Hi, we need a new toy for school-age kids: a white and blue remote control police robot, a humanoid they can drive round the living room. It should go forwards, backwards and turn on hard floors, at 0.15 m/s or better, and its legs should look as if they're striding. It must not fall over, even on a 10° slope. It also reacts to a hand waved in front of its chest, talks, plays music and lights up. Kids will pose the head, arms and hands themselves. The arms should lift at least 100° forward, and a pose has to hold with a 30 g accessory in the hand. The 2.4 GHz handset is someone else's job.

It goes in our display box, 390 high, 260 wide and 160 mm deep inside, standing up with its arms down. Keep it under 1 kg. Power is a single 3.7 V lithium cell, good for an hour of play, charged in place from a normal micro-USB lead (plug body up to 10.6 x 8.5 mm). Kids mustn't reach the cell without a tool, and no screw may come loose when a parent opens it. It has to survive twisting and pulling; work with 0.34 N m on the head and hands and a 70 N pull on a hand. Also assume a child forcing a shoulder against its end stop with 2 N m, 70 N pressed on a toe, and 30 N pushing a foot sideways.

We'll make 60,000 a year. The factory is a plastic toy moulder with a hand assembly line working with screwdrivers. The tool room will accept at most two side actions in any one mould.

The designer's answer:

## What the brief asks of the structure

- **Size:** 349 mm tall leaves room in the 390 mm box. I plan for 0.9 kg.
- **Holding a pose:** a level arm of about 92 g centred 80 mm out, with 30 g at 135 mm, needs 0.11 N m at the shoulder.
- **Climbing 10°:** 9.8 N × sin 10° / 2 × 15.4 mm = 0.013 N m per wheel.
- **Abuse:** the toe, foot and hand loads size the steel shafts and the arm pivots. Driving sizes almost nothing.

## Striding without falling

| Choice | Option | Result |
|---|---|---|
| Travel | True walking | Weight must shift 56 mm over one foot: 9.8 N × 56 mm = 0.55 N m at each hip, plus balance control. Rejected |
| | **A driven wheel in each boot** | 0.013 N m on the slope; steers by speed difference |
| Leg | One hip pivot, boot fixed to the leg | A 10° swing lifts one end of a 113.5 mm roller base by 20 mm. Rejected |
| | **Parallelogram** | Sole stays level |
| Reduction, 64:1 | Three stages of 4:1 | A 48-tooth gear of module 0.5 reaches 12.35 mm below an axle 15 mm up, into the sole. Rejected |
| | **Four stages of 34:12** | The case ends 4.3 mm above the floor, just over the sole's top at 4 mm |

Pulsing the feet in turn makes the stride. The heel rollers stand 45 mm behind the hips. With the centre of mass over the hips and about 155 mm up, the tipping angle is atan(45/155) = 16.2°. The motors lie low and ahead of the hips, which helps. But both arms posed 30° back move the centre of mass 2 × 92 × 80 × sin 30° / 900 = 8 mm back, which leaves atan(37/155) = 13.4°. With 30 g in each hand the shift grows to (2 × 92 × 80 + 2 × 30 × 135) × sin 30° / 960 = 12 mm, and the angle falls to atan(33/155) = 12.0°. Boots 13.5 mm shorter, with their heel rollers at 31.5 mm, would tip at atan(19.5/155) = 7.2°.

## The drive inside a boot

A 130-size motor lies across the boot. Its 12-tooth pinion drives three identical compound gears and a clutch gear. The motor's free speed of 8,000 rpm becomes 124 rpm, or 0.20 m/s on a 30.8 mm tyre.

A child will hold the wheels, so 30° clutch dogs slip at an estimated 0.07 N m. I expect the motor to give about 0.09 N m on a nearly flat cell. The drive isn't handed, so one sole and one gear case serve both feet.

## Legs and hips

Each thigh is one side of the parallelogram. An acetal link 16 mm ahead of it is the other.

- **70 N on a toe:** 70 × 70 / 16 = 306 N in the link. At 21.3 mm from the frame's cheek this gives the 6 mm link shaft 6,520 N mm / 21.2 mm³ = 307 MPa. A 5 mm shaft would see 530 MPa.
- **30 N sideways, 10 mm above the floor:** 30 × 151 / 21.2 = 214 MPa in the hip shaft.

A rocker in the pelvis joins the thighs, so one leg goes back as the other comes forward. Two springs centre it with 2 × 3.7 × 18² × (11.5/17.5)² ≈ 1,035 N mm per radian. The weight above the boots would spread the legs with at most 7.3 N × 65 mm = 475.

## Joints that keep a pose

| Joint | Needs | Gives |
|---|---|---|
| Shoulder | 0.11 N m | Detent every 15°, about 0.3 N m (estimate) |
| Arm spread, 0 to 35° | 0.06 N m | Squeezed rubber ring, about 0.4 N m (estimate) |
| Wrist, fingers, thumb | About 0.01 N m | Rubber rings, 0.02 to 0.06 N m (estimate) |
| Neck | Stay put; survive 0.34 N m | Rubber ring, then a stop |

Forced joints end on moulded stops. At the neck, the corner of a 4 × 1.5 mm lug meets its stop 11 mm behind the axis: 340 / 11 = 31 N, or 5 MPa averaged over the lug's section. At the shoulder, 2,000 / 8.25 = 242 N bends the axle's acetal lug to about 33 MPa. The elbow is fixed: two screws clamp a ribbed tongue of the upper arm inside the forearm.

## Pieces and how they are made

At 60,000 a year every plastic piece is injection moulded. Head, torso and limbs are pairs of shells with 2 mm walls, located (except the hands) by pins on their rims. Most moulds simply open and shut. Hip frame, sole, fingers and boots need two side actions each, which is the limit.

| Pieces | Material | Process |
|---|---|---|
| Shells, hands, visor, port insert, bezel, door, clamps, hip frame, soles, gear cases, trims, caps | ABS | Injection moulding |
| Gears, clutch, hub, rollers, shoulder axle, plunger, rocker, link | Acetal | Injection moulding; slides on steel and ABS, and greased on acetal |
| Chest lens, eye light pipe | PC | Injection moulding, clear tinted |
| Tyre | TPE | Injection moulding, stretched on |
| Hip and link shafts | 23MnB4 steel | Cold headed; clip grooves turned in the hip shaft |
| Wheel axle | C10C steel | Cold headed, clip groove turned |
| Springs | Spring steel | Coiled; one design for detents, clutches and rocker |
| Pads | Foam | Die cut |
| Boards | FR4 | Etched and soldered |

Bought: motors, cell, speaker, switch, pins, rubber rings, clips, washers and thread-forming screws.

## Senses, power and leads

Two infrared emitters and a receiver look out of three chest ports, each in its own black tube so that no light leaks across. The handset is heard by radio on the main board.

The cell is a protected 14500 of 800 mAh. At 0.6 A in play it lasts 1.3 hours. A protected 18650, about 69 mm long, would need an opening as wide as the raised back's whole flat face, 69 mm, with no rim left for a door. The charging opening is 12 × 9.5 mm. The cell's door hooks in at one end and closes with a captive screw in a brass insert.

Each motor's two wires climb through shin and thigh in moulded hooks. They enter the pelvis 11.6 mm from the hip axis, so a 10° swing moves them only 2 mm. The arms carry no wires. Plugs differ in series or in number of ways wherever a mix-up would do harm.

## Building and opening it

1. Build each drive, screw it to its sole, and screw the sole to the open inner boot half. Lay in the lead and close the boot.
2. Hang the legs on the hip frame while the thighs are open.
3. Close hands, arms and head, and fit out the chest, as separate groups.
4. Lay the back shell in a nest and fit speaker, board, legs, arms and head. Straps hold the shoulder axles down against their detent springs meanwhile.
5. Plug in the leads, close the chest with six screws, then fit the cell and door.

All shells unscrew again. The knee's screw lies under a bonded cap but is reached through the cap's hole.

## Check against the brief

| Target | Verdict |
|---|---|
| Box 390 × 260 × 160 mm | Met: 349 × 233 × 134.5 mm, and 157 mm deep in full stride |
| Under 1 kg | Estimated 0.9 kg; to be weighed |
| Forwards, backwards, turning; 0.15 m/s | Two separately reversible wheels; 0.20 m/s at free motor speed. In a stride the slower foot must keep at least 0.10 m/s for a mean of 0.15; loaded speed to be worked out and tested |
| Upright on 10° | Not shown, as the margin is too thin for an estimate: 16.2° with the arms down, 13.4° with both arms back and 12.0° with 30 g in each hand as well, of which about 10.6° is left after the legs' play and the tyres' lean; to be tested |
| Legs stride | The linkage gives ±10° with level soles; the look of the stride is to be tested |
| Hand waves, speech, music, lights | Provided for; range and sound to be tested |
| Arms lift 100° | Met: 120° |
| Pose holds with 30 g | Margin over twofold at the shoulder by estimate; to be tested |
| One hour, 3.7 V | 1.3 h by calculation; to be tested |
| Micro-USB plug | Met: about 0.5 mm clear on each side |
| Cell behind a tool, no loose screw | Met: a washer keeps the door's one screw in the door |
| 0.34 N m on head and hands | Neck lug 5 MPa, wrist lug 340 / 9 / 8.7 = 4 MPa on average; to be tested |
| 70 N pull on a hand | To be tested |
| 2 N m on a shoulder | Stop lug 33 MPa; to be tested |
| 70 N on a toe, 30 N on a foot | Shafts 307 and 214 MPa; the steel's hardening must still be specified, for a yield point safely above that; to be tested |
| 60,000 a year, two side actions | Side actions met: two at most. Besides screwdrivers the line needs presses, solvent and soldering, to be agreed with the factory |

Weak spots still open:

- Most of the hand's pull lands on the back half of the shoulder armour, at the root of the arm's pivot. Held for long, it may creep; the stress there has to be worked out before that mould is ordered.
- The legs' pivots have 0.1 mm of play each, which lets the body nod by about 1.5°.
- Clutch and detent rely on silicone grease. Dry, the clutch could stall the motor and the shoulders would turn very stiffly. How long the grease lasts must be tested.
- An arm must be spread about 5° to swing back past the thigh; the buyer has yet to be asked about this.
- Many rib and boss roots are still sharp corners, to be rounded before moulds are cut.
- The soles clear the floor by only 1.6 mm, so this is a hard-floor toy.

## A thin margin on the slope

With both arms back and 30 g in each hand, the 12.0° loses about 1.5° to the legs' play. The tyres reach 0.4 mm lower than the rollers and lean the robot back by another atan(0.4/48) = 0.5°. The motors, 49 mm ahead of the hips, bring the centre of mass 2 × 17 × 49 / 960 = 1.7 mm forward, which gives back 0.6°. About 10.6° is left. The centre of mass must now be worked out from all parts, cell and speaker included; if 10° isn't kept, the shoulder stops must allow less swing back. This holds up the release: no boot, sole, back shell or shoulder axle mould is ordered until the robot stays up on 10° in that pose and so loaded, and turning, starting and stopping have been tested.

design.py (build123d, millimetres) builds the pieces and their assembly, and ends with product, the parts list, where each made piece names the folder of its shop programs. Its other words: bodies: what moves as one, the first standing still; joins: how the copies of a body hold; joints: a tree, each at 0 in the pose drawn; holds_by: the pair that keeps a setting, or hand, or load; stops: copies that meet at the end of a range; loops: pins that close a linkage; couples: gears, screws, belts and cables; followers: pushed along until they touch; rolls: how it runs on the floor; springs: their two ends; cables: drawn only; order: each copy with the way it comes from, and how far; show: about six seconds of the product at work; along: threaded on before the wire is fixed; in_place: wound, tied or threaded where it sits; yearly: how many are made in a year; spec: the ratings, loads, sizes and flows of such a product; turn: leaves its place by turning; drives: what moves each axis; tools: tool points with their payload. Part 1 of 4:

FILE: design.py
"""Remote-controlled police robot toy. It faces -Y and its left side is +X; limbs are drawn for the left and mirrored."""

import math
from bisect import bisect
from functools import cache
from itertools import accumulate
from typing import NamedTuple

from build123d import *


class Skin(NamedTuple):
    """A sculpted body: rows (z, x0, x1, y0, y1, fullness), the axis along which its halves part, and points (z, place) of the parting."""

    rows: tuple
    pull: str = "Y"
    parting: tuple = ((0, 0), (1, 0))


def both(*points):
    """An outline that is symmetric about its second axis, from its one half."""
    return (*points, *((-u, *rest) for u, *rest in reversed(points) if u))


def flipped(outline):
    return tuple((-u, *rest) for u, *rest in outline)


def oblong(u0, u1, v0, v1, r=0):
    return ((u0, v0, r), (u1, v0, r), (u1, v1, r), (u0, v1, r))


def square(at, side, r=0):
    return oblong(at[0] - side / 2, at[0] + side / 2, at[1] - side / 2, at[1] + side / 2, r)


def polar(r, angle):
    return r * math.cos(math.radians(angle)), r * math.sin(math.radians(angle))


# ---- Mouldings and fasteners
FRONT, BACK, INNER, OUTER = -1, 1, -1, 1
WALL, RIB, PLAY = 2, 1.4, 0.15
COVE, SHUT_OFF, GATE_POCKET = 0.7, 4, (2.6, 0.5)  # radius of inside corners; lean of faces on which a mould's halves shut; width and depth of the dimple round a pin gate
TAPER = 2 * math.tan(math.radians(0.6))  # growth of a boss's diameter along its length
BOSS_D, PILOT_D, CLEAR_D, WELL_D, WELL_BORE, WELL_FLOOR = 5.2, 2, 2.9, 8.4, 5.4, 1.8  # for 2.6 screws
SMALL_BOSS_D, SMALL_PILOT_D, SMALL_CLEAR_D = 4.4, 1.8, 2.5  # for 2.3 screws
PEG_D, PEG_L, PEG_HOLE, PRESS = 2.5, 3.5, 2.6, 0.02
RIM_BOSS_D, RIM_PIN_D, RIM_PIN_L, RIM_INSET = 4.4, 2, 2.6, 3.3  # pins and sockets that register the shell halves
NOTCH_LEAN = 3  # of the ends of a notch in a shell's rim, beside which the mould's halves shut
RIM_SLOT = 0.3  # how far a pin can shift each way in a slotted socket
PIN_D, LEG_PIN_D, SHAFT_D, SNUG = 2, 4, 6, 0.1  # SNUG is the play of the legs' pivots
CLIP, WHEEL_CLIP = (5, 11, 0.7), (1.5, 4, 0.4)  # DIN 6799: groove, outside, thickness
PINS = {"Gear pin": (PIN_D, 10), "Knuckle pin": (PIN_D, 28), "Thumb pin": (PIN_D, 12), "Link pin": (LEG_PIN_D, 24)}
WASHER_D, WASHER_T, AXLE_WASHER = 9, 0.8, (12, 4.3, 1)  # ISO 7093 M3 and M4
SPRING_D, SPRING_WIRE, SPRING_FITTED, SPRING_FREE, SPRING_COILS = 5.5, 0.7, 9, 12, 6  # 3.7 N/mm, for detents, clutches and rocker
FOAM_PAD, FOAM_GAP, LEAD_D, TIE_W = (36, 7, 3), 2, 1, 2.5  # leads are 26 AWG
CAP_D, CAP_H, CAP_PEGS, HEX_AF = 21.5, 3.3, 7.5, 5
CAP_FLOOR, CAP_HOLE_D = (0.9, 2.1), 3.2  # of the socket; its hole passes a screw or a driver

# ---- Axes, and the pose
SHOULDER_X, SHOULDER_Z, THIGH_L, KNEE_Z, KNEE_X, FOOT_X = 77, 270, 65, 96.5, 52, 56
WRIST_AT, ELBOW_BEND, ELBOW_TURN = (6, -29, -105), 19, 9
KNUCKLE, THUMB_PIN = (8.5, -22.5), (-19, -8.5)
NECK_TURN, SHOULDER_SWING, SPREAD, WRIST_TURN, FINGER_OPEN, THUMB_OPEN, HIP_SWING = 45, (-30, 120), 35, 90, 60, 30, 10
STRIDE, ARM_POSE, FINGER_POSE = 8, {1: 12, -1: 18}, {1: 9, -1: 0}  # by side: 1 is left, -1 is right
RISE, STEP = polar(THIGH_L, STRIDE)
HIP_Z = KNEE_Z + RISE
KNEE = (0, HIP_Z - THIGH_L)  # in the upright thigh

# ---- Head
HELMET = Skin(((286, -13, 13, -13, 15, 2.2), (288, -17, 17, -23, 19, 2.2), (296, -22, 22, -27, 23, 2.3), (308, -25, 25, -29, 29, 2.5), (320, -26, 26, -29, 31, 2.5),
               (332, -24, 24, -28, 27, 2.3), (342, -16, 16, -19, 19, 2.2), (346, -9, 9, -10, 11, 2.1), (347, -3, 3, -4, 4, 2)))
VISOR_WINDOW = both((3, 298.5), (5.5, 295.5), (14.5, 298), (18.5, 299.5), (20.5, 306), (21.3, 314.5), (19.5, 315), (17, 322.5))
VISOR_LAND = ((-16.2, 299.5), (-16.2, 306), (-17.2, 314.5))  # y and z of the blunt edge beside the visor
VISOR_FLANGE, VISOR_RIM_Y, VISOR_STOP = both((9, 294), (27, 297), (27, 325)), -8, (17.5, 21, 307)
BROW = both((16.5, 324), (19, 330), (21, 332), (16, 339), (9, 342))
TEMPLE, TEMPLE_END_Y = ((20, 316.5), (23.3, 316.5), (23.3, 323), (21.6, 330.7), (19.7, 328.5), (18.3, 323)), -15.5
TEMPLE_STEP, NAPE_LINE = ((21.2, 317.3), (22.4, 317.3), (22.4, 323.2), (20.9, 320.8)), oblong(17, 24.6, 321.4, 322.2)
BROW_SLITS = (((12, 333.6), (16.8, 335.4), (16.5, 336.7), (11.7, 335)), ((12.5, 330.4), (18, 332.4), (17.7, 333.7), (12.2, 331.8)))
CROWN = {FRONT: both((8.3, 342.1), (10.5, 352)), BACK: both((6, 304), (8, 336), (10.5, 352))}
HELMET_VENTS = [oblong(x, x + 7, z, z + 1.6) for x in (-17, 10) for z in (305, 309, 313)]
CREST, CREST_TOP = both((4.2, 318), (8, 323), (8, 336), (7.5, 342)), both((2.6, 319.8), (3, 324), (5.2, 326.5), (5.2, 337), (4.6, 341))
CREST_NOTCH, CREST_PEGS = both((3, 338.5), (3, 340.5)), ((0, 327), (0, 335))
CHIN_PAD, CHIN, CHIN_PEG = both((6, 289), (2.9, 298.2)), both((4, 290), (2, 296.5)), (0, 293.5)
EAR_X, EAR_Z = 25.9, 319
EYE_Z, EYE_X, EYE_PITCH, EYE_D, EYE_HOLE_D = 311, 8, 2.1, 1.1, 1.45
EYE_DOTS = [(s * EYE_X + EYE_PITCH * (i - 1.5), EYE_Z + EYE_PITCH * (j - 0.5)) for s in (-1, 1) for i in range(4) for j in range(2)]
EYE_PLATE_Y, EYE_BOARD_Y, EYE_SCREWS, EYE_BOARD = -18.5, -15, ((0, EYE_Z - 8), (0, EYE_Z + 8)), (26, 24, 1)
HELMET_SCREWS, HELMET_PIN_Z = ((-12, 331), (12, 331)), 291.5
NECK_D, NECK_FLANGE_D, NECK_FLANGE_Z, NECK_SPIGOT_D, NECK_LUG = 24, 29, 281.5, 20, (2, 17.5)
NECK_RING, NECK_SHELF_Z, WIRE_CLIP_Z = (20, 2), 277.9, 296

# ---- Torso
TORSO = Skin(((140, -10, 10, -6, 6, 2.8), (141, -18, 18, -15, 14, 3), (147, -24, 24, -27, 25, 3.4), (158, -25, 25, -34, 29, 3.8), (172, -25, 25, -34, 29, 3.8),
              (183, -25, 25, -33, 29, 3.6), (187, -34, 34, -33, 29, 2.8), (194, -38, 38, -33, 29, 2.6), (204, -37, 37, -32, 29, 2.6), (216, -38, 38, -32, 30, 2.6),
              (229, -45, 45, -35, 33, 2.6), (243, -53, 53, -39, 35, 3), (258, -54, 54, -40, 36, 3.4), (271, -53, 53, -34, 33, 3.4), (280, -50, 50, -23, 23, 3.2), (282, -44, 44, -9, 10, 3)))
COLLAR, COLLAR_Y = both((25, 272), (25, 282), (22.5, 283.9)), {FRONT: 19, BACK: 23}
YOKE = ((26, 31), (29, 39), (43, 38), (45, 35), (54.6, 34.5), (55.2, 8))  # x and diameter, about the shoulder axis
CHEST_PLATE = both((0, 229.5), (9, 228.5), (17, 225.5), (19, 233), (23, 242), (29, 250), (36.5, 258), (30.5, 266), (37, 275), (40, 279), (28, 279), (22.5, 267))
CHEST_BAND = ((19.3, 199), (22.3, 199), (23.5, 222), (29.5, 238), (37, 249), (43.5, 257.5), (38, 265.5), (42, 273), (43.5, 278), (36, 278), (27, 266), (30, 257), (19, 240), (15.5, 227), (19.5, 222))
CHEST_RIBS = (((39.5, 247), (41.5, 243), (34.8, 233), (30, 222), (28.8, 214), (25.7, 214), (26.6, 222), (30.4, 231.5), (35, 240)),
              ((43.5, 241), (40, 230), (35.2, 218.3), (31, 218.3), (32.5, 224), (36.5, 232.5)), ((30.3, 214), (34, 214), (34.7, 217), (30.7, 217)))
CHEVRON, RIVETS = both((0, 201.8), (13.5, 209), (13.5, 213.5), (10, 213.5), (0, 206.5)), ((-12, 211), (12, 211))
BELT = oblong(-45, 45, 194.5, 200)
PELVIS_PLATE = both((9, 146), (16.5, 158), (17, 179), (19.5, 186), (23.5, 188.5), (25, 195.5))
BADGE = both((8.3, 163.7, 3), (10, 177), (12.5, 186.5), (16.5, 189.5), (17, 192.7))
SHIELD, BADGE_PEGS = both((0, 168.5), (6.5, 173), (6.5, 178), (5.8, 184), (7, 187), (5, 189), (2.5, 188), (0, 189.3)), ((0, 170), (0, 186))
LENS_Z, LENS_Y, LENS_D, LENS_EYE_D, LENS_STUDS = 247.5, -44.5, 26, 13.4, 6
LENS_BACK_Y, LIGHT_BOARD_Y, LENS_SCREWS, LIGHT_BOARD = -33, -28, ((-19, 247.5), (19, 247.5)), (46, 22, 1)
PORT_Z, PORTS = 220.5, ((-15, 11, -33.8), (0, 12, -35.3), (15, 11, -33.8))  # x, diameter and face of each
PORT_PLATE_Y, SENSOR_BOARD_Y, PORT_SCREWS, SENSOR_BOARD = -24, -20, ((-8, 211), (8, 211)), (42, 27, 1)
COLLAR_PINS, PELVIS_PINS = both((21.5, 280.4)), both((12, 143.6))
TORSO_SCREWS = ((-43, 252), (43, 252), (-25, 202), (25, 202), (-13, 186), (13, 186))
PACK, PACK_Y = both((12, 203, 4), (23, 211, 4), (30, 226, 4), (36, 241, 4), (36, 264, 4), (28, 274, 4)), 38.5
SPEAKER_Z, SPEAKER_D, SPEAKER_H, SPEAKER_SCREWS = 225.5, 36, 5, ((-22.5, 225.5), (22.5, 225.5))
BAY, BAY_Y, CELL_D, CELL_L = (-27.2, 27.2, 251, 267), 20.5, 14.5, 52.5  # takes a protected 14500 cell
DOOR = ((-29.5, 248, 2), (17, 248, 1), (17, 240.3, 2), (27, 240.3, 2), (29.5, 249, 2), (29.5, 266, 2), (26, 270, 2), (-26, 270, 2), (-29.5, 266, 2))
DOOR_T, DOOR_SCREW, DOOR_TAB, DOOR_CUP_D, DOOR_SEAT_Y = 1.5, (22, 245), (-29, 259), 7.8, 36.2
CAPTIVE_D, CAPTIVE_L, CAPTIVE_NECK, RETAINER, INSERT = 2.5, 10, (1.8, 6), (5.4, 1.9, 0.3), (3.5, 4)  # the door's M2.5 screw, its retaining washer and its brass insert
TROUGH, TROUGH_Y, CONNECTOR, CONNECTOR_X = (-27.1, 22, 258.6, 266.7), 10.2, (15, 9.8, 6), -14.5  # under the cell, for its connector and the slack of its lead
PLUG_WINDOW, CLAMP_T = (-6.5, 2, 259.6, 265.7), 2.5
SWITCH_AT, SWITCH_EARS, SWITCH_THROW, SWITCH_Y = (-22, 243), 7.5, 3, 32.5
MAIN_BOARD_Y, MAIN_SCREWS, USB_Z = 3, ((-29, 212), (29, 212), (-10.5, 255), (10.5, 255)), 221
USB_OPENING = (12, 9.5)  # takes the overmould of a Micro-USB B plug, 10.6 by 8.5 at most
MAIN_TAB = (18.5, 192)  # half width and lower end of the main board's tab, which carries the radio
SOCKETS = {"cell": (-20.5, 256), "switch": (-28, 242), "speaker": (28, 240), "eye": (0, 256), "light": (27, 251), "sensor": (0, 212), 1: (16, 212), -1: (-16, 212)}
PLUGS = {1: "XH", -1: "XH", "speaker": "ZH", "switch": "PicoBlade"}  # each kind of twin lead has a series of its own, so that none fits another's socket; all others are PH
PLUG_SIZES = {"XH": (2.5, 7), "PH": (2, 6), "ZH": (1.5, 4.5), "PicoBlade": (1.25, 4.2)}  # pitch and height
LEADS = {"eye": (8, 302), "light": (12, 239.5), "sensor": (0, 230)}  # where each small board's lead is soldered
STAR_X, STAR_D, STAR_TEETH, STAR_DEPTH, AXLE_D, KEY_AF, KEY_X, STOP_LUG = (36, 41.2), 24, 24, 0.95, 15, 9, (55.5, 61), (6, 10.5)
AXLE_GATE = (2.6, 2.6)  # on the key's end
STRAP_X, STRAP_W, STRAP_SCREWS = 48, 6, (-12.2, 12.2)  # holds a shoulder axle in the back shell
STRAP_WEB = ((44, 255), (45.8, 253.4), (48, 256), (46.2, 257.6))  # ties a strap's lower boss to the screw well beside it
PLUNGER_X, PLUNGER_AF, PLUNGER_NOSE, PLUNGER_SEAT, PLUNGER_L = 37.2, 7.6, 1.8, 3, 8.5

# ---- Hip frame
CHEEK = tuple((y, HIP_Z + z, r) for y, z, r in ((0, 14.5, 0), (-22.5, 7.5, 5), (-22.5, -7.5, 5), (0, -14.5, 0), (18, -11, 3), (18, 11, 3)))
CHEEK_X, CHEEK_T, FRAME_Y, FRAME_SEAT_Y, FRAME_SCREWS = 24.7, 3.6, (14.8, 16.7), 17.5, ((-11, 173), (11, 173), (0, 150.5))
LINK_Y, LINK_X, LINK_T, LINK_W, LINK_EYE_L, LINK_EYE_WALL = -16, 46, 2.4, 8, 6, 1.8
CRANK_Y, CRANK_X, CRANK_PIN, WIRE_AT, WIRE_D = 11.5, 15.6, (LEG_PIN_D, 18), (-8.3, 169), 8.4
SHAFT_L, LINK_SHAFT_L, SHAFT_COLLAR, CLIP_X = 108, 98, (7.6, CHEEK_X - 1.2, CHEEK_X), 44  # the collar's diameter and its two faces
ROCKER_Y, ROCKER_POST_D, ROCKER_ARM, ROCKER_TAIL, TAIL_W, TAIL_PEG = (9, 14), 7, 17.5, 18, 3, 2.4

# ---- Arm, about the middle of the shoulder armour
PAD = Skin(((-3, -21, 22, -21, 21, 3.4), (5, -21, 22, -21, 21, 3.4), (14, -21, 17, -19, 19, 3.2), (21, -20, 6, -13, 13, 2.8), (22, -16, -6, -4, 4, 2.4)))
LOBE = ((0, 41), (13, 40.5), (19, 35), (19, 0))  # depth and diameter
PAD_DISC = ((10, 33.5), (20, 33), (23.5, 25), (23.5, 14.5), (24.5, 13), (24.5, 0))
PAD_BAND_Y, PAD_INSERT = 11, both((0, 2.6), (9, 3.2), (7.5, 14.2), (0, 15))
INSERT_PEGS = (5.5, 10.5)
LUG_D, LUG_Y, LUG_EDGES, ARM_RING = 20, 6.5, (-20, 42), (10, 2)
BICEP = Skin(((-60, 0, 27, -28, 0, 2.2), (-49, 0, 31, -27, 4, (2.2, 2.3)), (-37, -1, 35, -26, 10, (2.2, 2.7)), (-26, -8, 27, -22, 15, (2.2, 2.4)), (-12, -11, 13, -13, 13, 2.2)),
             "Y", ((-60, -15), (-24, 0), (0, 0)))
UPPER_ARM_SCREW, ARMOUR_PIN_Z, UPPER_ARM_PIN_Z, FOREARM_PIN_Z = (14, -33), 16, -50, (12, 46)
TONGUE_W, TONGUE_Z, TONGUE_RIB_X, TONGUE_Y, ELBOW_SCREWS = 22, 32, 10, (-5.7, -2.7), ((-6.5, 37), (6.5, 37))  # the upper arm's end, as it lies in the forearm
FOREARM = Skin(((0, -18, 18, -17, 16, 2.6), (8, -18, 18, -17, 16, 2.6), (25, -22, 22, -21, 20, 2.7), (44, -26, 26, -26, 24, 2.8), (55, -23, 23, -22, 21, 2.6), (61, -20, 20, -19, 19, 2.4)))
CUFF, ELBOW_BAND = oblong(-30, 30, 1, 7), oblong(-30, 30, 55.5, 60)
FOREARM_CROSS = ((4.5, 8), (10.5, 8), (14, 32), (20, 33), (21.5, 45), (15.5, 45), (13.5, 54.5), (8, 54.5), (10, 46.5), (5.5, 45.5), (4.5, 34), (8, 33))
ELBOW_FIN = ((20.5, 46), (28, 44), (28, 57.5), (18, 57.5))
FOREARM_SCREW = (0, 18)
WRIST_D, WRIST_FLANGE_D, WRIST_FLANGE_Z, WRIST_LUG, WRIST_RING = 10, 15, (2.25, 4.2), (3, 10.5), (8, 2)

# ---- Hand, about the wrist; the back of the hand is +X
HAND = ((-13, -0.4, 2), (11.5, -0.4, 3), (14.5, -12, 6), (15.5, -23.5), (6, -27), (-1, -28, 2.5), (-6, -20, 4), (-13, -14.5, 3))
HAND_Y, HAND_SCREW = 14.5, (1, -11)
HAND_STRIPS = (((-1, -1.9), (9.3, -1.9), (12, -12), (12.3, -18), (6, -18), (4.5, -11)), ((-10.5, -1.9), (-2.2, -1.9), (3.3, -11.5), (4, -18.5), (0.5, -25.5), (-3, -17), (-10.5, -10)))
HAND_PLATE = ((9, -3), (13.2, -3), (16.3, -12, 4), (16.6, -19.5), (12, -22))
FINGERS = ((2.3, -2.9), (-8.3, -11.4, 3), (-14, -11.3), (-14.5, -10.4), (-15.7, -10.3), (-16.2, -11), (-19, -10.5), (-19.4, -9.6), (-20.6, -9.3), (-21.2, -10), (-24, -8.8), (-24, -7.8),
           (-32.5, -3.2), (-35.5, 0, 1), (-33, 1.3, 1), (-21.5, -3.2), (-11, -3.9), (-2.3, 2.9))  # about the knuckle, turned by FINGER_CURL
FINGER_CURL, FINGER_W, FINGER_HUB_D, FINGER_HUB_Y, SECOND_KNUCKLE = 30, 7.5, 7.4, 11.5, (-9.6, -7.7)
THUMB = ((5.8, -4.5), (5.8, 1.55, 5.7), (3.6, 6.1, 1), (-3.5, 3.5, 3), (-3.5, -5), (-5, -9, 2), (-5, -18.5, 2), (1.5, -26.5, 2), (7, -27.5, 2), (9.5, -24, 2), (4.5, -17), (4, -8))
THUMB_PADS = (((-4, -9), (-1, -6.5), (3, -8.5), (3.5, -16), (-4, -17)), ((-3.5, -18.5), (3.5, -17.3), (8.3, -24), (6.5, -26.3), (2, -25.5)))
PIN_RING, PIN_RING_GAP, PIN_RING_SEAT_D = (2, 1.5), 1.15, 5.6  # friction rings of fingers and thumb
THUMB_Y, THUMB_EAR = (-8.2, -0.2), ((-23, -12.5, 3.5), (-11.5, -13.5), (-11.5, -1.5), (-23, -3.5, 3.5))

# ---- Leg, standing upright
LEG_PARTING = ((0, FOOT_X), (KNEE_Z, KNEE_X))
THIGH = Skin(((95.5, 32, 71, -34, 20, (3.8, 4.4)), (106, 31, 70, -35, 20, (3.8, 4)), (124, 26, 66, -34, 23, (3.8, 3)), (140, 21, 62, -32, 28, (3.6, 3)), (158, 22, 59, -27, 27, (3.4, 3)),
              (172, 24, 58, -21, 21, 3), (180, 29, 54, -12, 12, 2.8), (182, 35, 48, -4, 4, 2.6)), "X", ((KNEE_Z, KNEE_X), (HIP_Z, 43)))
HIP_SEAT_X, HIP_POCKET_D, KNEE_SEAT_X, KNEE_DISC_D = 61, 52, {INNER: 29.7, OUTER: 74}, 31
KNEE_JOINT_X, HIP_JOINT_X, BOOT_JOINT_X = 41, 46.5, (38, 49)  # where the screws bear
HIP_SCREWS = ((0, HIP_Z - 7.8), (0, HIP_Z + 7.8))  # under the cap
THIGH_PIN_Z, BAND_PIN_Z, SHIN_PIN_Z = 128, 14, 60
THIGH_HOOK, SHIN_HOOK = (33, -9, 135), (40, -9, 58)  # where the motor's lead is held
BARREL = Skin(((78, 37, 67, -22, 13, 4), (88, 37, 67, -26, 13, 4), (97, 37, 67, -27, 13, 4), (102, 37, 67, -27, 12, 4), (105, 37, 67, -26.5, 11, 4)), "X", LEG_PARTING)
SHIN = Skin(((12, 28, 83, -28, 38, 3), (26, 28, 82, -28, 37, 3), (46, 28, 79, -27, 33, 3), (62, 29, 76, -27, 26, 3), (76, 29, 75, -29, 27, 3), (85, 30, 74, -30, 23, 3), (89, 32, 72, -30, 19, 3)), "X", LEG_PARTING)
BAND = Skin(((4, 24, 88, -79, 55.5, (2.9, 2.5)), (10, 24, 88, -79, 55.5, (2.9, 2.5)), (17, 24, 87, -79, 55.5, (2.9, 2.5)), (20, 24, 87, -79, 55.5, (2.9, 2.5)), (23, 29, 81, -73, 47.5, (2.9, 2.5))), "X", LEG_PARTING)
TOE = Skin(((14, 28, 83, -71, -4, 2.4), (26, 28, 82, -70, -4, 2.4), (37, 32, 77, -60, -7, 2.3), (44, 42, 66, -46, -14, 2.2), (46, 51, 57, -35, -26, 2)), "X", LEG_PARTING)
TOE_BAND_X = 14
SHIN_PLATES = (((6, 76.5), (-11, 73.3), (-8.7, 64.3), (2, 67.5), (9.3, 72.4)), ((8, 69), (1, 65.3), (-7.7, 62.2), (-3.7, 49.5), (5, 59.6)))
HEEL_TO_TOE_GROOVE, FOOT_PLATES = ((-38, 3), (-35.5, 3), (-35, 21), (-38.5, 21)), (((-32.5, 5.5), (-21, 5.5), (-21, 18.3, 5.5), (-32.5, 18.3, 5.5)), ((-53.5, 5.5), (-40.5, 5.5), (-40.5, 18, 4), (-53.5, 18, 8)))
ANKLE, ANKLE_SEAT_X, ANKLE_DISC_D = (13, 18.5), {INNER: 24, OUTER: 87.5}, 27.5
BOOT_SCREWS = ((20, 18.5), (2, 86.3))  # under the ankle cap and the knee disc
TRIM_AT, TRIM_TILT, TRIM_STRIP = (53.3, -24.4, 66), 5, (10, 18.5, 1.5)
TRIM_PADS = (both((8.5, 9.7), (8.5, 15.8)), both((8.5, -0.2), (8.5, 6)), both((5, -16), (8, -4)))

# ---- Foot and its drive, about the foot's middle line
SOLE_Z, SOLE_SCREWS, SOLE_CUP_Z = (1.6, 4), ((17.5, -63.8), (21, 25)), 5.6
ROLLER_D, ROLLER_W, ROLLER_Y, ROLLER_AXLE = 12, 12, (-68.5, 45), (PIN_D, 18)
WHEEL_D, WHEEL_W, HUB_D, WHEEL_Y, TYRE_STRETCH, SPLINES = 30, 8, 24, -3, 0.6, 6
MODULE, PINION_TEETH, GEAR_TEETH, SHIFT, BACKLASH = 0.5, 12, 34, 0.3, 0.1
CENTRES, GEAR_STEP, GEAR_W, PINION_W, GEAR_L = MODULE * (PINION_TEETH + GEAR_TEETH) / 2, 3, 2, 3.6, 6
GEAR_HUB_D, GATE_RELIEF = 6.6, (5, 0.5)  # the hub's rim bears on the case; the gate's vestige inside it runs in a recess of this width and depth
MOTOR_X, MOTOR_Y, MOTOR = 12, -4 * CENTRES, (20, 15, 25)  # 130-size can
GEAR_X = [MOTOR_X + 1.7 - k * GEAR_STEP for k in range(3)]
DOG_D, DOG_X, DOG_RAMP, CLUTCH_X = (9.4, 13), (7.3, 8.3), 30, (7.7, 10.5)
WHEEL_AXLE_X, THRUST_X, THRUST_WASHER = (-14.7, 13.3), -12, (6, 2.7, 0.5)
WHEEL_COLLAR = (4, THRUST_X - 0.5, THRUST_X)
GEAR_ROOM = ((13.5, -44.1), (20, -44.1), (20, -25.1), (17, -25.1), (17, -13.6), (14, -13.6), (14, -2.1), (11, -2.1), (11, 9.6), (7.4, 9.6), (7.4, -16), (10.4, -16), (10.4, -28), (13.5, -28))
PINION_ROOM, WHEEL_ROOM, MOTOR_ROOM = (13.8, 21.7, 8.2), oblong(-12.6, 4.8, -16, 16), oblong(-13.1, 12.05, MOTOR_Y - 10.2, MOTOR_Y + 10.2)
CASE_FLANGE = ((-15.3, -58.3, 1), (21.5, -58.3, 3), (24.3, -50, 2), (24.3, 4, 3), (13.3, 12), (6.7, 18, 1), (-16, 18, 1), (-16, -33), (-15.3, -34))
GEAR_ROOM_H, WHEEL_FRAME_H = 9.3, 4.5
CASE_T, CASE_SCREWS, CASE_MOUNTS, CASE_NOTCH = 1.8, ((18, -55), (-1, -26)), ((-10.5, -26), (20, -1)), (-14.2, -20.5)

# ---- Worked out
NECK_STOP_X = NECK_LUG[1] * math.sin(math.radians(NECK_TURN)) + NECK_LUG[0] * math.cos(math.radians(NECK_TURN)) + 0.15
PLUNGER_Y = STAR_D / 2 - STAR_DEPTH
CLAMP_Y = PACK_Y - WALL - SPEAKER_H - FOAM_GAP
INSERT_Y, DOOR_CUP_Y = DOOR_SEAT_Y - CAPTIVE_NECK[1] - 0.2, DOOR_SEAT_Y - DOOR_T - 0.8
SEAT_X = TAIL_W / 2 + SPRING_FITTED
ARM_RING_GAP, WRIST_RING_GAP = 0.78 * ARM_RING[1], 0.78 * WRIST_RING[1]
TRIM_PLACE = Pos(TRIM_AT) * Rot(TRIM_TILT, 0, 0)
WRIST = Pos(WRIST_AT) * Rot(0, ELBOW_TURN, 0) * Rot(-ELBOW_BEND, 0, 0)


# ======== Shapes that the pieces share ========


def mix(a, b, t):
    return tuple(p + (q - p) * t for p, q in zip(a, b))


def spot(axis, u, v, w):
    """The point (u, v) of a sketch across the axis, w along it."""
    return Vector({"X": (w, u, v), "Y": (u, w, v), "Z": (u, v, w)}[axis])


def contour(outline, axis, w, inset):
    """A closed wire through corners (u, v) or (u, v, radius), moved inward by inset."""
    points = [Vector(*p[:2]) for p in outline]
    sense = math.copysign(1, sum(a.cross(b).Z for a, b in zip(points, points[1:] + points[:1])))
    corners = []
    for k, p in enumerate(points):
        come, go = (p - points[k - 1]).normalized(), (points[(k + 1) % len(points)] - p).normalized()
        inward = Vector(0, 0, sense).cross(come + go) / (1 + come.dot(go))
        bend, p = math.atan2(come.cross(go).Z * sense, come.dot(go)), p + inward * inset
        if len(outline[k]) < 3 or not outline[k][2]:
            corners.append([p])
            continue
        r = max(outline[k][2] - math.copysign(1, bend) * inset, 0.3)
        leg = r * math.tan(abs(bend) / 2)
        corners.append([p - come * leg, p + (go - come).normalized() * (r / math.cos(bend / 2) - r), p + go * leg])
    corners = [[spot(axis, p.X, p.Y, w) for p in c] for c in corners]
    edges = []
    for c, after in zip(corners, corners[1:] + corners[:1]):
        edges += [Edge.make_three_point_arc(*c)] * (len(c) > 1) if len(c) > 1 else []
        edges.append(Edge.make_line(c[-1], after[0]))
    return Wire(edges)


def planed(face):
    """A lofted flank between straight edges, as a true plane."""
    if any(edge.geom_type == GeomType.CIRCLE for edge in face.edges()):
        return face
    return Face(Wire([Edge.make_line(edge @ 0, edge @ 1) for edge in face.edges()]))


def slab(outline, axis, *levels):
    """The outline carried along the axis through levels (place, inset)."""
    loft = Solid.make_loft([contour(outline, axis, w, inset) for w, inset in levels], ruled=True)
    return Solid(Shell([planed(face) for face in loft.faces()]))


def prism(outline, axis, start, end, draft=1, inset=0, true_at=None):
    """The outline extruded from start to end, narrowing by the draft."""
    slope = math.tan(math.radians(draft)) * math.copysign(1, end - start)
    return slab(outline, axis, *((w, inset + slope * (w - (start if true_at is None else true_at))) for w in (start, end)))


def turned(axis, at, *stations):
    """A solid of revolution through stations (place, diameter)."""
    line = Axis(spot(axis, *at, 0), spot(axis, 0, 0, 1))
    stations = [(stations[0][0], 0)] * bool(stations[0][1]) + list(stations) + [(stations[-1][0], 0)] * bool(stations[-1][1])
    return Solid.revolve(Face(Wire.make_polygon([spot(axis, at[0] + 0.4 * d, at[1] + 0.3 * d, w) for w, d in stations])), 360, line)


def post(axis, at, tip, root, d):
    """A round boss or cored hole, d at its tip, with draft."""
    return turned(axis, at, (tip, d), (root, d + TAPER * abs(root - tip)))


def bore(axis, at, start, end, d):
    return turned(axis, at, (start, d), (end, d))


def rounded(solid, axis, w, radius):
    """The solid with its edges at the level w rounded."""
    return solid.fillet(radius, [e for e in solid.edges() if all(abs((e @ t).dot(spot(axis, 0, 0, 1)) - w) < 0.001 for t in (0, 0.5, 1))])


def coved(room, axis, *levels):
    """A shell's room with its corners at those levels rounded by half the wall."""
    for w in levels:
        room = rounded(room, axis, w, WALL / 2)
    return room


def corners_at(sketch, *points):
    return [sketch.vertices().sort_by_distance(p)[0] for p in points]


def gate_pocket(axis, at, face):
    """A dimple in a face that looks along the axis; the gate's vestige lies in it."""
    d, deep = GATE_POCKET
    return turned(axis, at, (face - deep, d - 2 * deep), (face + deep, d + 2 * deep))


def hexagon(at):
    return tuple((at[0] + u, at[1] + v) for u, v in (polar(HEX_AF / math.sqrt(3), 30 + 60 * k) for k in range(6)))


def spaced(points, count, span=5):
    run = [0, *accumulate(math.dist(a[:span], b[:span]) for a, b in zip(points, points[1:]))]
    spots = [(bisect(run, s := run[-1] * k / count) - 1, s) for k in range(1, count)]
    return [points[0], *(mix(points[i], points[i + 1], (s - run[i]) / (run[i + 1] - run[i])) for i, s in spots), points[-1]], run[-1]


@cache
def faired(rows, wall=0, ends=""):
    """The rows as smooth curves, a wall further in; ends names the open ones, b(ottom) and t(op)."""
    rows = [(*r[:5], *(r[5] if isinstance(r[5], tuple) else (r[5], r[5]))) for r in rows]
    for _ in range(4):
        rows = [rows[0], *(mix(a, b, t) for a, b in zip(rows, rows[1:]) for t in (0.25, 0.75)), rows[-1]]
    rows = spaced(rows, 600)[0]
    if not wall:
        return rows
    low, high, moved = rows[0][0], rows[-1][0], []
    first, last = low + wall * ("b" not in ends), high - wall * ("t" not in ends)
    inner, outer = (max, min) if wall > 0 else (min, max)
    for r in rows[::3]:
        z = first + (r[0] - low) * (last - first) / (high - low)
        near = [(q, math.copysign(math.sqrt(max(wall**2 - (q[0] - z) ** 2, 0)), wall)) for q in rows if abs(q[0] - z) <= abs(wall) + 1e-6]
        r = (z, *((inner if i % 2 else outer)(q[i] + (w if i % 2 else -w) for q, w in near) for i in range(1, 5)), *r[5:])
        if min(r[2] - r[1], r[4] - r[3]) > 3:
            moved.append(r)
    return [(low - 1, *moved[0][1:])] * ("b" in ends) + moved + [(high + 1, *moved[-1][1:])] * ("t" in ends)


def parted(skin, z):
    line = skin.parting
    k = min(max(bisect([p[0] for p in line], z), 1), len(line) - 1)
    return mix(line[k - 1], line[k], (z - line[k - 1][0]) / (line[k][0] - line[k - 1][0]))[1]


@cache
def half(skin, side, wall=0, ends=""):
    """One half of a skin, or of the room a wall inside it, lofted with draft; it reaches 1 past the parting."""
    rows = spaced(faired(skin.rows, wall, ends), max(40, 5 * len(skin.rows)))[0]
    a, b = (1, 3) if skin.pull == "Y" else (3, 1)
    sections = []
    for k, r in enumerate(rows):
        before, after = rows[max(k - 3, 0)], rows[min(k + 3, len(rows) - 1)]
        steep = min(math.hypot(1, max(abs(after[i] - before[i]) for i in (a, a + 1)) / (after[0] - before[0])), 3)
        mid = parted(skin, r[0]) - side
        centre, width, high = (r[a] + r[a + 1]) / 2, (r[a + 1] - r[a]) / 2, r[b + (side > 0)] - mid
        lean = min(math.tan(math.radians(1.5)) * steep * abs(high), 0.5 * width)
        tilt = math.tan(math.radians(1)) * abs(high) * (1 - 2 * (r[0] - rows[0][0]) / (rows[-1][0] - rows[0][0]))
        fine = []
        for i in range(241):
            power, cos = 2 / r[5 + (i < 120)], math.cos(i * math.pi / 240) * (i != 120)
            rise = math.sin(i * math.pi / 240) ** power if 0 < i < 240 else 0
            fine.append((centre + (width - lean * rise) * math.copysign(abs(cos) ** power, cos), r[0] + tilt * rise, mid + high * rise))
        sections.append([spot(skin.pull, *p) for p in spaced(fine, 36, 3)[0]])
    face = Face.make_surface_from_array_of_points(sections, 0.02, None, 3, 3)
    edges = face.edges().sort_by(lambda e: (e @ 0.5).Z)
    caps = [Face(Wire([e, Edge.make_line(e @ 1, e @ 0)])) for e in (edges[0], edges[-1])]
    rims = [e if (e @ 0).Z < (e @ 1).Z else e.reversed() for e in edges[1:3]]
    return Solid(Shell([face, Face.make_surface_from_curves(*rims), *caps]))


def depth(skin, side, u, z):
    """Where the skin lies along its pull, over the point (u, z)."""
    r, mid = min(faired(skin.rows), key=lambda r: abs(r[0] - z)), parted(skin, z)
    a, b = (1, 3) if skin.pull == "Y" else (3, 1)
    t = (2 * u - r[a] - r[a + 1]) / (r[a + 1] - r[a])
    n = r[5 + (t > 0)]
    return mid + (r[b + (side > 0)] - mid) * (1 - abs(t) ** n) ** (1 / n) if abs(t) < 1 and abs(r[0] - z) < 0.5 else mid


@cache
def beyond(skin, side, shift=0):
    """All that lies past the parting, seen from the half on that side."""
    heights = [skin.rows[0][0] - 150, *(z for z, _ in skin.parting[1:-1]), skin.rows[-1][0] + 150]
    line = [(parted(skin, z) + side * shift, z) for z in heights]
    return prism((*line, (-side * 250, heights[-1]), (-side * 250, heights[0])), "X" if skin.pull == "Y" else "Y", -200, 200, 0)


@cache
def outside(skin, side, wall=0):
    return half(skin, side, wall) - beyond(skin, side)


@cache
def within(skin, side, ends=""):
    """What lies behind the middle of the wall: bosses and ribs are trimmed to it."""
    return half(skin, side, 0.6 * WALL, ends) + beyond(skin, side, 0.4)


def over(skin, side, outline, draft, inset=0):
    """A prism that passes through the skin at the outline."""
    places = [side * depth(skin, side, *p[:2]) for p in outline]
    top = max(side * depth(skin, side, *mix(p[:2], q[:2], 0.5)) for p in outline for q in outline)
    return prism(outline, skin.pull, side * (min(places) - 9), side * (top + 7), draft, inset, side * sum(places) / len(places))


def reliefs(skin, side, outlines, height):
    """Panels that stand equally high above the skin."""
    return half(skin, side, -height) & (Part() + [over(skin, side, o, 1.2) for o in outlines] - beyond(skin, side))


def relief(skin, side, outline, height):
    return reliefs(skin, side, [outline], height)


def recess(skin, side, outline, deep, inset=0):
    return over(skin, side, outline, -1.2, inset) - half(skin, side, deep)


def joint(skin, side, at, length=13):
    """Where a boss that stands in this half meets the other half's screw well."""
    return round(depth(skin, side, *at)) - side * length


def boss(axis, side, at, tip):
    return post(axis, at, tip, tip + side * 45, BOSS_D)


def pilot(axis, side, at, tip, deep=10.5, d=PILOT_D):
    return turned(axis, at, (tip - side, d + 0.6), (tip, d + 0.6), (tip + side * 0.4, d + 0.05), (tip + side * deep, d + 0.05 - TAPER * deep))


def well(axis, side, at, tip, socket=1.2, length=80):
    """The tube in which a screw is sunk; its socket slips over the other half's boss."""
    return post(axis, at, tip - side * socket, tip + side * length, WELL_D)


def well_hole(axis, side, at, tip, socket=1.2):
    floor, mouth = tip + side * WELL_FLOOR, BOSS_D + 2 * PLAY
    return turned(axis, at, (tip - side * (socket + 0.5), mouth + 0.1 + TAPER * socket), (tip, mouth), (tip, CLEAR_D), (floor, CLEAR_D), (floor, WELL_BORE), (floor + side * 80, WELL_BORE + TAPER * 80))


def peg(axis, side, at, root, length=PEG_L, d=PEG_D):
    return turned(axis, at, (root - side * 0.6, d), (root + side * (length - 0.4), d), (root + side * length, d - 0.6))


def rib(axis, outline, tip, root):
    """A rib that is true to its outline at its tip."""
    return prism(outline, axis, tip, root, -0.6)


def rim_spots(skin, *heights):
    """Two points at each height that lie just inside the skin's wall, on the parting."""
    a = 1 if skin.pull == "Y" else 3
    rows = [min(faired(skin.rows, RIM_INSET), key=lambda r: abs(r[0] - z)) for z in heights]
    return [(round(r[a + k], 1), z) for r, z in zip(rows, heights) for k in (0, 1)]


def trimmed(features, core):
    """Bosses and ribs, cut off in the middle of a shell's wall."""
    return (Part() + features) & core


def rim_pins(skin, side, core, spots, slotted=()):
    """Registers two half shells: the back or outer one has pins, the other their sockets, of which some may be slots along Z."""
    bosses, pins = [], []
    for at in (*spots, *slotted):
        rim, slot = parted(skin, at[1]), RIM_SLOT * (at in slotted)
        tip = rim + side * 0.6
        bosses.append(post(skin.pull, at, tip, tip + side * 30, RIM_BOSS_D + (-0.8 if side > 0 else 2 * slot)))
        if side > 0:
            end = rim - RIM_PIN_L - 0.6
            pins.append(turned(skin.pull, at, (tip + 0.6, RIM_PIN_D + 0.05), (end + 0.4, RIM_PIN_D - 0.04), (end, RIM_PIN_D - 0.6)))
        elif slot:
            (u, z), r = at, RIM_PIN_D / 2 + PLAY / 2
            pins.append(slab(oblong(u - r, u + r, z - r - slot, z + r + slot, 0.7), skin.pull, (rim, -0.25), (tip, -0.25), (tip - 0.3, 0), (tip - RIM_PIN_L - 0.4, 0.03)))
        else:
            pins.append(turned(skin.pull, at, (rim, RIM_PIN_D + 0.6), (tip, RIM_PIN_D + 0.6), (tip - 0.3, RIM_PIN_D + 0.12), (tip - RIM_PIN_L - 0.4, RIM_PIN_D + 0.06)))
    add(trimmed(bosses, core))
    add(pins, mode=Mode.ADD if side > 0 else Mode.SUBTRACT)


def lead_hook(at, core):
    """A slotted rib on an inner half shell; the twin lead is pressed into it before the other half goes on."""
    x, y, z = at
    add(rib("X", oblong(y - 2.6, y + 2.6, z - RIB / 2, z + RIB / 2), x + 3, x - 15) & core)
    cut(prism(((x - 1.3, y - 0.55), (x + 2, y - 0.6), (x + 3.2, y - 1.3), (x + 3.2, y + 1.3), (x + 2, y + 0.6), (x - 1.3, y + 0.55)), "Z", z - 2, z + 2, 0))


def ring_lead_in(z, way, d, half_width, side):
    """Bevels on a shelf's bore and front edge, up which a friction ring rides as the halves close; way is the side of the shelf on which the ring lies."""
    ramp = ((-side * 0.5, z - way * 0.6), (side * 2.5, z + way * 0.05), (-side * 0.5, z + way * 0.05))
    return [turned("Z", (0, 0), (z - way * 0.45, d - 0.1), (z + way * 0.1, d + 1)), prism(ramp, "X", -half_width, half_width, 0)]


def cut(*tools):
    add(list(tools), mode=Mode.SUBTRACT)


def mirrored(part):
    with BuildPart() as piece:
        add(mirror(part, Plane.YZ, mode=Mode.PRIVATE))
    return piece.part


# ======== Head ========


def helmet_openings():
    """The neck's bore, the hollows behind the ears and the holes for the ear caps' pegs."""
    return [turned("Z", (0, 0), (270, NECK_SPIGOT_D - 3.6), (NECK_FLANGE_Z - WALL + 0.5, NECK_SPIGOT_D - 3.6), (NECK_FLANGE_Z + 1, NECK_D - 4), (291, NECK_D - 4)),
            *(turned("X", (0, EAR_Z), (s * 10, CAP_D - 3), (s * (EAR_X - 2), CAP_D - 3), (s * (EAR_X - 1.5), 3)) for s in (-1, 1)),
            *(bore("X", (0, EAR_Z + s * CAP_PEGS), -30, 30, PEG_HOLE) for s in (-1, 1))]


def helmet_half(side):
    """The plain half shell with its neck and ear seats."""
    low = NECK_FLANGE_Z - WALL
    neck = turned("Z", (0, 0), (NECK_SHELF_Z - 3, NECK_SPIGOT_D - 0.8), (NECK_SHELF_Z - 2.5, NECK_SPIGOT_D), (low - 0.1, NECK_SPIGOT_D), (low + 0.1, NECK_FLANGE_D),
                  (NECK_FLANGE_Z - 0.1, NECK_FLANGE_D), (NECK_FLANGE_Z, NECK_D), (287.6, NECK_D))
    ears = [turned("X", (0, EAR_Z), (s * 15, CAP_D + 1), (s * (EAR_X - 0.05), CAP_D + 1), (s * (EAR_X + 0.5), 3)) for s in (-1, 1)]
    with BuildPart() as piece:
        add([outside(HELMET, side), *(s - beyond(HELMET, side) for s in (neck, *ears)), relief(HELMET, side, CROWN[side], 1.5)])
        if side == FRONT:
            add([relief(HELMET, side, BROW, 0.7), relief(HELMET, side, CHIN_PAD, 0.9)])
        cut(half(HELMET, side, WALL))
        for opening in helmet_openings():
            cut(opening)
        rim_pins(HELMET, side, within(HELMET, side), rim_spots(HELMET, HELMET_PIN_Z))
    return piece.part


def make_helmet_front():
    with BuildPart() as piece:
        add(helmet_half(FRONT))
        add([boss("Y", FRONT, at, joint(HELMET, FRONT, at)) & within(HELMET, FRONT) for at in HELMET_SCREWS])
        cut(*(pilot("Y", FRONT, at, joint(HELMET, FRONT, at), 9.5) for at in HELMET_SCREWS))
        cut(*(recess(HELMET, FRONT, o, 0.3) for s in BROW_SLITS for o in (s, flipped(s))))
        for outline, deep in ((TEMPLE, 0.6), (TEMPLE_STEP, 0.9)):  # each ends at a square step
            cut(*(recess(HELMET, FRONT, o, deep) - beyond(HELMET, FRONT, -TEMPLE_END_Y) for o in (outline, flipped(outline))))
        cut(over(HELMET, FRONT, VISOR_WINDOW, 0.8))
        cut(*(prism((*VISOR_LAND, (-30, VISOR_LAND[-1][1] + 0.2), (-30, VISOR_LAND[0][1] - 0.2)), "X", s * 18, s * 25, 0) for s in (-1, 1)))
        cut(*(bore("Y", at, -40, -18, PEG_HOLE) for at in (*CREST_PEGS, CHIN_PEG)))
    return piece.part


def make_helmet_back():
    x0, x1, z = VISOR_STOP
    with BuildPart() as piece:
        add(helmet_half(BACK))
        add([well("Y", BACK, at, joint(HELMET, FRONT, at)) & within(HELMET, BACK) for at in HELMET_SCREWS])
        add([rib("Y", o, VISOR_RIM_Y + 0.1, 30) & within(HELMET, BACK) for o in (oblong(x0, x1, z - 0.8, z + 0.8), oblong(-x1, -x0, z - 0.8, z + 0.8))])  # hold the visor in
        add(prism(oblong(-NECK_LUG[0], NECK_LUG[0], NECK_FLANGE_Z - 1.8, NECK_FLANGE_Z - 0.3), "Y", NECK_D / 2, NECK_LUG[1], 0.6, true_at=NECK_LUG[1]))  # stop lug
        add(rib("Y", oblong(-3, 3, WIRE_CLIP_Z - 0.7, WIRE_CLIP_Z + 0.7), 3, 30) & within(HELMET, BACK))
        cut(prism(both((1.6, 2), (1.1, 4.5), (1.1, 7)), "Z", WIRE_CLIP_Z - 2, WIRE_CLIP_Z + 2, 0))  # the eye lamps' lead hangs here by its tie
        cut(*(well_hole("Y", BACK, at, joint(HELMET, FRONT, at)) for at in HELMET_SCREWS), *(recess(HELMET, BACK, o, 0.6) for o in HELMET_VENTS))
        cut(*(recess(HELMET, BACK, o, 0.3) for o in (NAPE_LINE, flipped(NAPE_LINE))))
    return piece.part


def make_visor():
    with BuildPart() as piece:
        add(half(HELMET, FRONT, WALL + 0.1) & prism(VISOR_FLANGE, "Y", VISOR_RIM_Y, -35))
        add(half(HELMET, FRONT, 0.7) & over(HELMET, FRONT, VISOR_WINDOW, 0.8, PLAY) & prism(VISOR_FLANGE, "Y", VISOR_RIM_Y - 1, -36))
        cut(half(HELMET, FRONT, WALL + 1.4))
        add([post("Y", at, EYE_PLATE_Y, -30, SMALL_BOSS_D) & half(HELMET, FRONT, WALL + 0.6) for at in EYE_SCREWS])
        cut(*(pilot("Y", FRONT, at, EYE_PLATE_Y, 6.5, SMALL_PILOT_D) for at in EYE_SCREWS), *(bore("Y", at, -35, -15, EYE_HOLE_D) for at in EYE_DOTS))
    return piece.part


def make_eye_pipe():
    """Leads the eye lamps' light to the visor's two groups of dots."""
    back = EYE_PLATE_Y + 1.2
    with BuildPart() as piece:
        add(prism(both((3.5, EYE_Z - 11.5, 2), (3.5, EYE_Z - 3.5), (13, EYE_Z - 3.5, 1), (13, EYE_Z + 3.5, 1), (3.5, EYE_Z + 3.5), (3.5, EYE_Z + 11.5, 2)), "Y", back, EYE_PLATE_Y))
        add([post("Y", at, EYE_BOARD_Y, back - 0.5, SMALL_BOSS_D + 0.6) for at in EYE_SCREWS])
        add([prism(oblong(s * EYE_X - 4.3, s * EYE_X + 4.3, EYE_Z - 2.2, EYE_Z + 2.2), "Y", EYE_PLATE_Y + 0.5, EYE_PLATE_Y - 2.5) for s in (-1, 1)])
        add([post("Y", at, depth(HELMET, FRONT, *at) + 0.8, EYE_PLATE_Y - 2, EYE_D) for at in EYE_DOTS])
        cut(*(bore("Y", at, -25, -10, SMALL_CLEAR_D) for at in EYE_SCREWS))
    return piece.part


def make_crest():
    with BuildPart() as piece:
        add([relief(HELMET, FRONT, CREST, 2.5), relief(HELMET, FRONT, CREST_TOP, 3.8)])
        cut(half(HELMET, FRONT, -0.75), recess(HELMET, FRONT, CREST_NOTCH, -3.1))
        add([peg("Y", BACK, at, depth(HELMET, FRONT, *at) - 1.5, PEG_L + 1) for at in CREST_PEGS])
    return piece.part


def make_chin_trim():
    with BuildPart() as piece:
        add(relief(HELMET, FRONT, CHIN, 2.3))
        cut(half(HELMET, FRONT, -0.95))
        add(peg("Y", BACK, CHIN_PEG, depth(HELMET, FRONT, *CHIN_PEG) - 1.1, PEG_L - 0.3))
    return piece.part

def make_cap():
    """Blue disc for ears, hips, knees and ankles; it stands on z = 0."""
    r, (under, floor) = CAP_D / 2, CAP_FLOOR
    with BuildPart() as piece:
        with BuildSketch(Plane.XZ):
            with BuildLine():
                Polyline((0, CAP_H + 0.8), (0, under), (r - 1.5, under), (r - 1.4, 0), (r, 0), (r - 0.1, CAP_H - 1), (r - 1.3, CAP_H), (7.5, CAP_H), (7.1, 2.1), (6.1, 2.1), (5.9, CAP_H - 0.4))
                ThreePointArc((5.9, CAP_H - 0.4), (3, CAP_H + 0.5), (0, CAP_H + 0.8))
            make_face()
        revolve(axis=Axis.Z)
        add([peg("Z", -1, (0, s * CAP_PEGS), under, PEG_L) for s in (-1, 1)])
        cut(prism(hexagon((0, 0)), "Z", floor, 5, -3), bore("Z", (0, 0), 0, 5, CAP_HOLE_D))
    return piece.part


# ======== Torso ========


def yoke(inset=0):
    """The two round shoulder mounts, or the room in them."""
    stations = [(x + inset * shift, d - 2 * inset * (d > 10)) for (x, d), shift in zip(YOKE, (1, 0, -0.4, 0, -1, -1))]
    corners = (stations[1][0], stations[-2][0]) * (inset == WALL)
    return [coved(turned("X", (0, SHOULDER_Z), *((s * x, d) for x, d in stations)), "X", *(s * x for x in corners)) for s in (-1, 1)]


def collar(side, inset=0):
    return slab(COLLAR, "Y", (-side * bool(inset), inset), (side * (COLLAR_Y[side] - 3 - inset), inset + 0.3), (side * (COLLAR_Y[side] - inset), inset + 1.6))


def pack(inset=0):
    """The raised back that holds cell, speaker and switch."""
    if inset == WALL:
        return coved(slab(PACK, "Y", (10, inset - 1), (PACK_Y - inset, inset + 0.1)), "Y", PACK_Y - inset)
    return slab(PACK, "Y", (10, inset - 1), (PACK_Y - 2 - inset / 2, inset), (PACK_Y - inset, inset + 1.5 - inset / 2))


def torso_outside(side):
    """The torso's skin; the raised back blends into it."""
    with BuildPart() as piece:
        add(outside(TORSO, side))
        if side == BACK:
            add(pack())
            fillet(piece.faces().sort_by(SortBy.AREA).filter_by(lambda f: f.inner_wires())[-1].inner_wires()[0].edges(), WALL / 2)
    return piece.part


@cache
def torso_core(side):
    """What lies behind the middle of the torso's wall."""
    inset = 0.6 * WALL
    return within(TORSO, side).fuse(*yoke(inset), collar(side, inset), *[pack(inset)] * (side == BACK))


def torso_openings(side):
    """For the neck, the shoulder axles, the hip frame and a micro-USB plug."""
    return [bore("Z", (0, 0), NECK_FLANGE_Z - 1, 290, NECK_D + 2 * PLAY), *(bore("X", (0, SHOULDER_Z), s * STAR_X[1], s * 60, AXLE_D + 2 * PLAY) for s in (-1, 1)),
            prism(CHEEK, "X", -30, 30, 0, -PLAY), prism(oblong(30, 48, USB_Z - USB_OPENING[0] / 2, USB_Z + USB_OPENING[0] / 2), "Y", -side, side * USB_OPENING[1] / 2, SHUT_OFF, true_at=side * 3)]


def torso_half(side, raised=()):
    """The half shell with its raised panels, and the seats for neck, shoulder axles and hip frame."""
    with BuildPart() as piece:
        add([torso_outside(side), *(s - beyond(TORSO, side) for s in yoke()), collar(side), relief(TORSO, side, BELT, 1.2), *raised])
        cut(half(TORSO, side, WALL), *yoke(WALL), collar(side, WALL), *[pack(WALL)] * (side == BACK))
        shelf = rib("Y", oblong(-18, 18, NECK_SHELF_Z - RIB, NECK_SHELF_Z - 0.1), 0, side * 38)
        bearings = [rib("Y", oblong(s * (STAR_X[1] + 0.3), s * (STAR_X[1] + 0.3 + RIB), SHOULDER_Z - 11, SHOULDER_Z + 18), 0, side * 38) for s in (-1, 1)]
        add(trimmed([shelf, *bearings], torso_core(side)))
        flanks = [piece.faces().sort_by_distance((s * x, side * 8, SHOULDER_Z))[0] for s in (-1, 1) for x in (STAR_X[1] + 0.2, STAR_X[1] + 0.4 + RIB)]
        fillet([e for flank in flanks for e in flank.outer_wire().edges() if abs((e @ 0.5).Y) > 0.1 and (e @ 0.5).Z > SHOULDER_Z - 10], COVE)  # roots of the bearing ribs
        neck = [bore("Z", (0, 0), 274, 279, NECK_SPIGOT_D + 4 * PLAY), turned("Z", (0, 0), (NECK_SHELF_Z + 0.8, NECK_FLANGE_D + 1), (NECK_FLANGE_Z, NECK_FLANGE_D + 1), (NECK_FLANGE_Z + 0.1, NECK_D - 2))]
        cut(*neck, *ring_lead_in(NECK_SHELF_Z - 0.1, 1, NECK_SPIGOT_D + 4 * PLAY, 13, side), *torso_openings(side))
        rim_pins(TORSO, side, torso_core(side), COLLAR_PINS, slotted=PELVIS_PINS)  # the two shells shrink differently over this length
    return piece.part


def make_chest_shell():
    panels = [relief(TORSO, FRONT, CHEST_PLATE, 1.9), relief(TORSO, FRONT, PELVIS_PLATE, 1) - over(TORSO, FRONT, BADGE, -1.2, -0.45)]
    panels += [reliefs(TORSO, FRONT, (CHEST_BAND, flipped(CHEST_BAND)), 1), reliefs(TORSO, FRONT, (CHEVRON, *CHEST_RIBS, *map(flipped, CHEST_RIBS)), 0.8)]
    panels += [turned("Y", (0, LENS_Z), (-30, LENS_D + 6), (LENS_Y + 1, LENS_D + 5), (LENS_Y, LENS_D + 3))]
    panels += [turned("Y", at, (-30, 3.4), (depth(TORSO, FRONT, *at) - 1.2, 3.2), (depth(TORSO, FRONT, *at) - 1.8, 1.8)) for at in RIVETS]
    bosses = [(at, joint(TORSO, FRONT, at), 10.5) for at in TORSO_SCREWS] + [(at, LIGHT_BOARD_Y, 8.5) for at in LENS_SCREWS] + [(at, PORT_PLATE_Y, 6) for at in PORT_SCREWS]
    with BuildPart() as piece:
        add(torso_half(FRONT, panels))
        bezel_seat = turned("Y", (0, LENS_Z), (LENS_BACK_Y - 2, LENS_D + 2.8), (-40, LENS_D + 4.2))
        add(trimmed([*(boss("Y", FRONT, at, tip) for at, tip, _ in bosses), bezel_seat], torso_core(FRONT)))
        holes = [pilot("Y", FRONT, at, tip, deep, PILOT_D if at in TORSO_SCREWS else SMALL_PILOT_D) for at, tip, deep in bosses]
        holes += [post("Y", (0, LENS_Z), LENS_BACK_Y - 2.4, -30, LENS_D + 3.3), prism(oblong(-1.1, 1.1, LENS_Z + 12, LENS_Z + 14.4), "Y", -34, LENS_BACK_Y - 5.5)]
        holes += [post("Y", (0, LENS_Z), -50, -25, LENS_D + PLAY), *(post("Y", (x, PORT_Z), -40, -20, d + PLAY) for x, d, _ in PORTS), *(bore("Y", at, -40, -25, PEG_HOLE) for at in BADGE_PEGS)]
        cut(*holes)
    return piece.part


def bay(inset=0):
    return rounded(prism(oblong(*BAY, 1.5), "Y", BAY_Y + inset, PACK_Y + 5, -0.8, inset), "Y", BAY_Y + inset, COVE - inset / 2)


def trough(inset=0):
    return rounded(prism(oblong(*TROUGH, 1.5), "Y", BAY_Y + 1 - 1.5 * (inset < -1), TROUGH_Y + inset, 0.8, inset), "Y", TROUGH_Y + inset, COVE - inset)
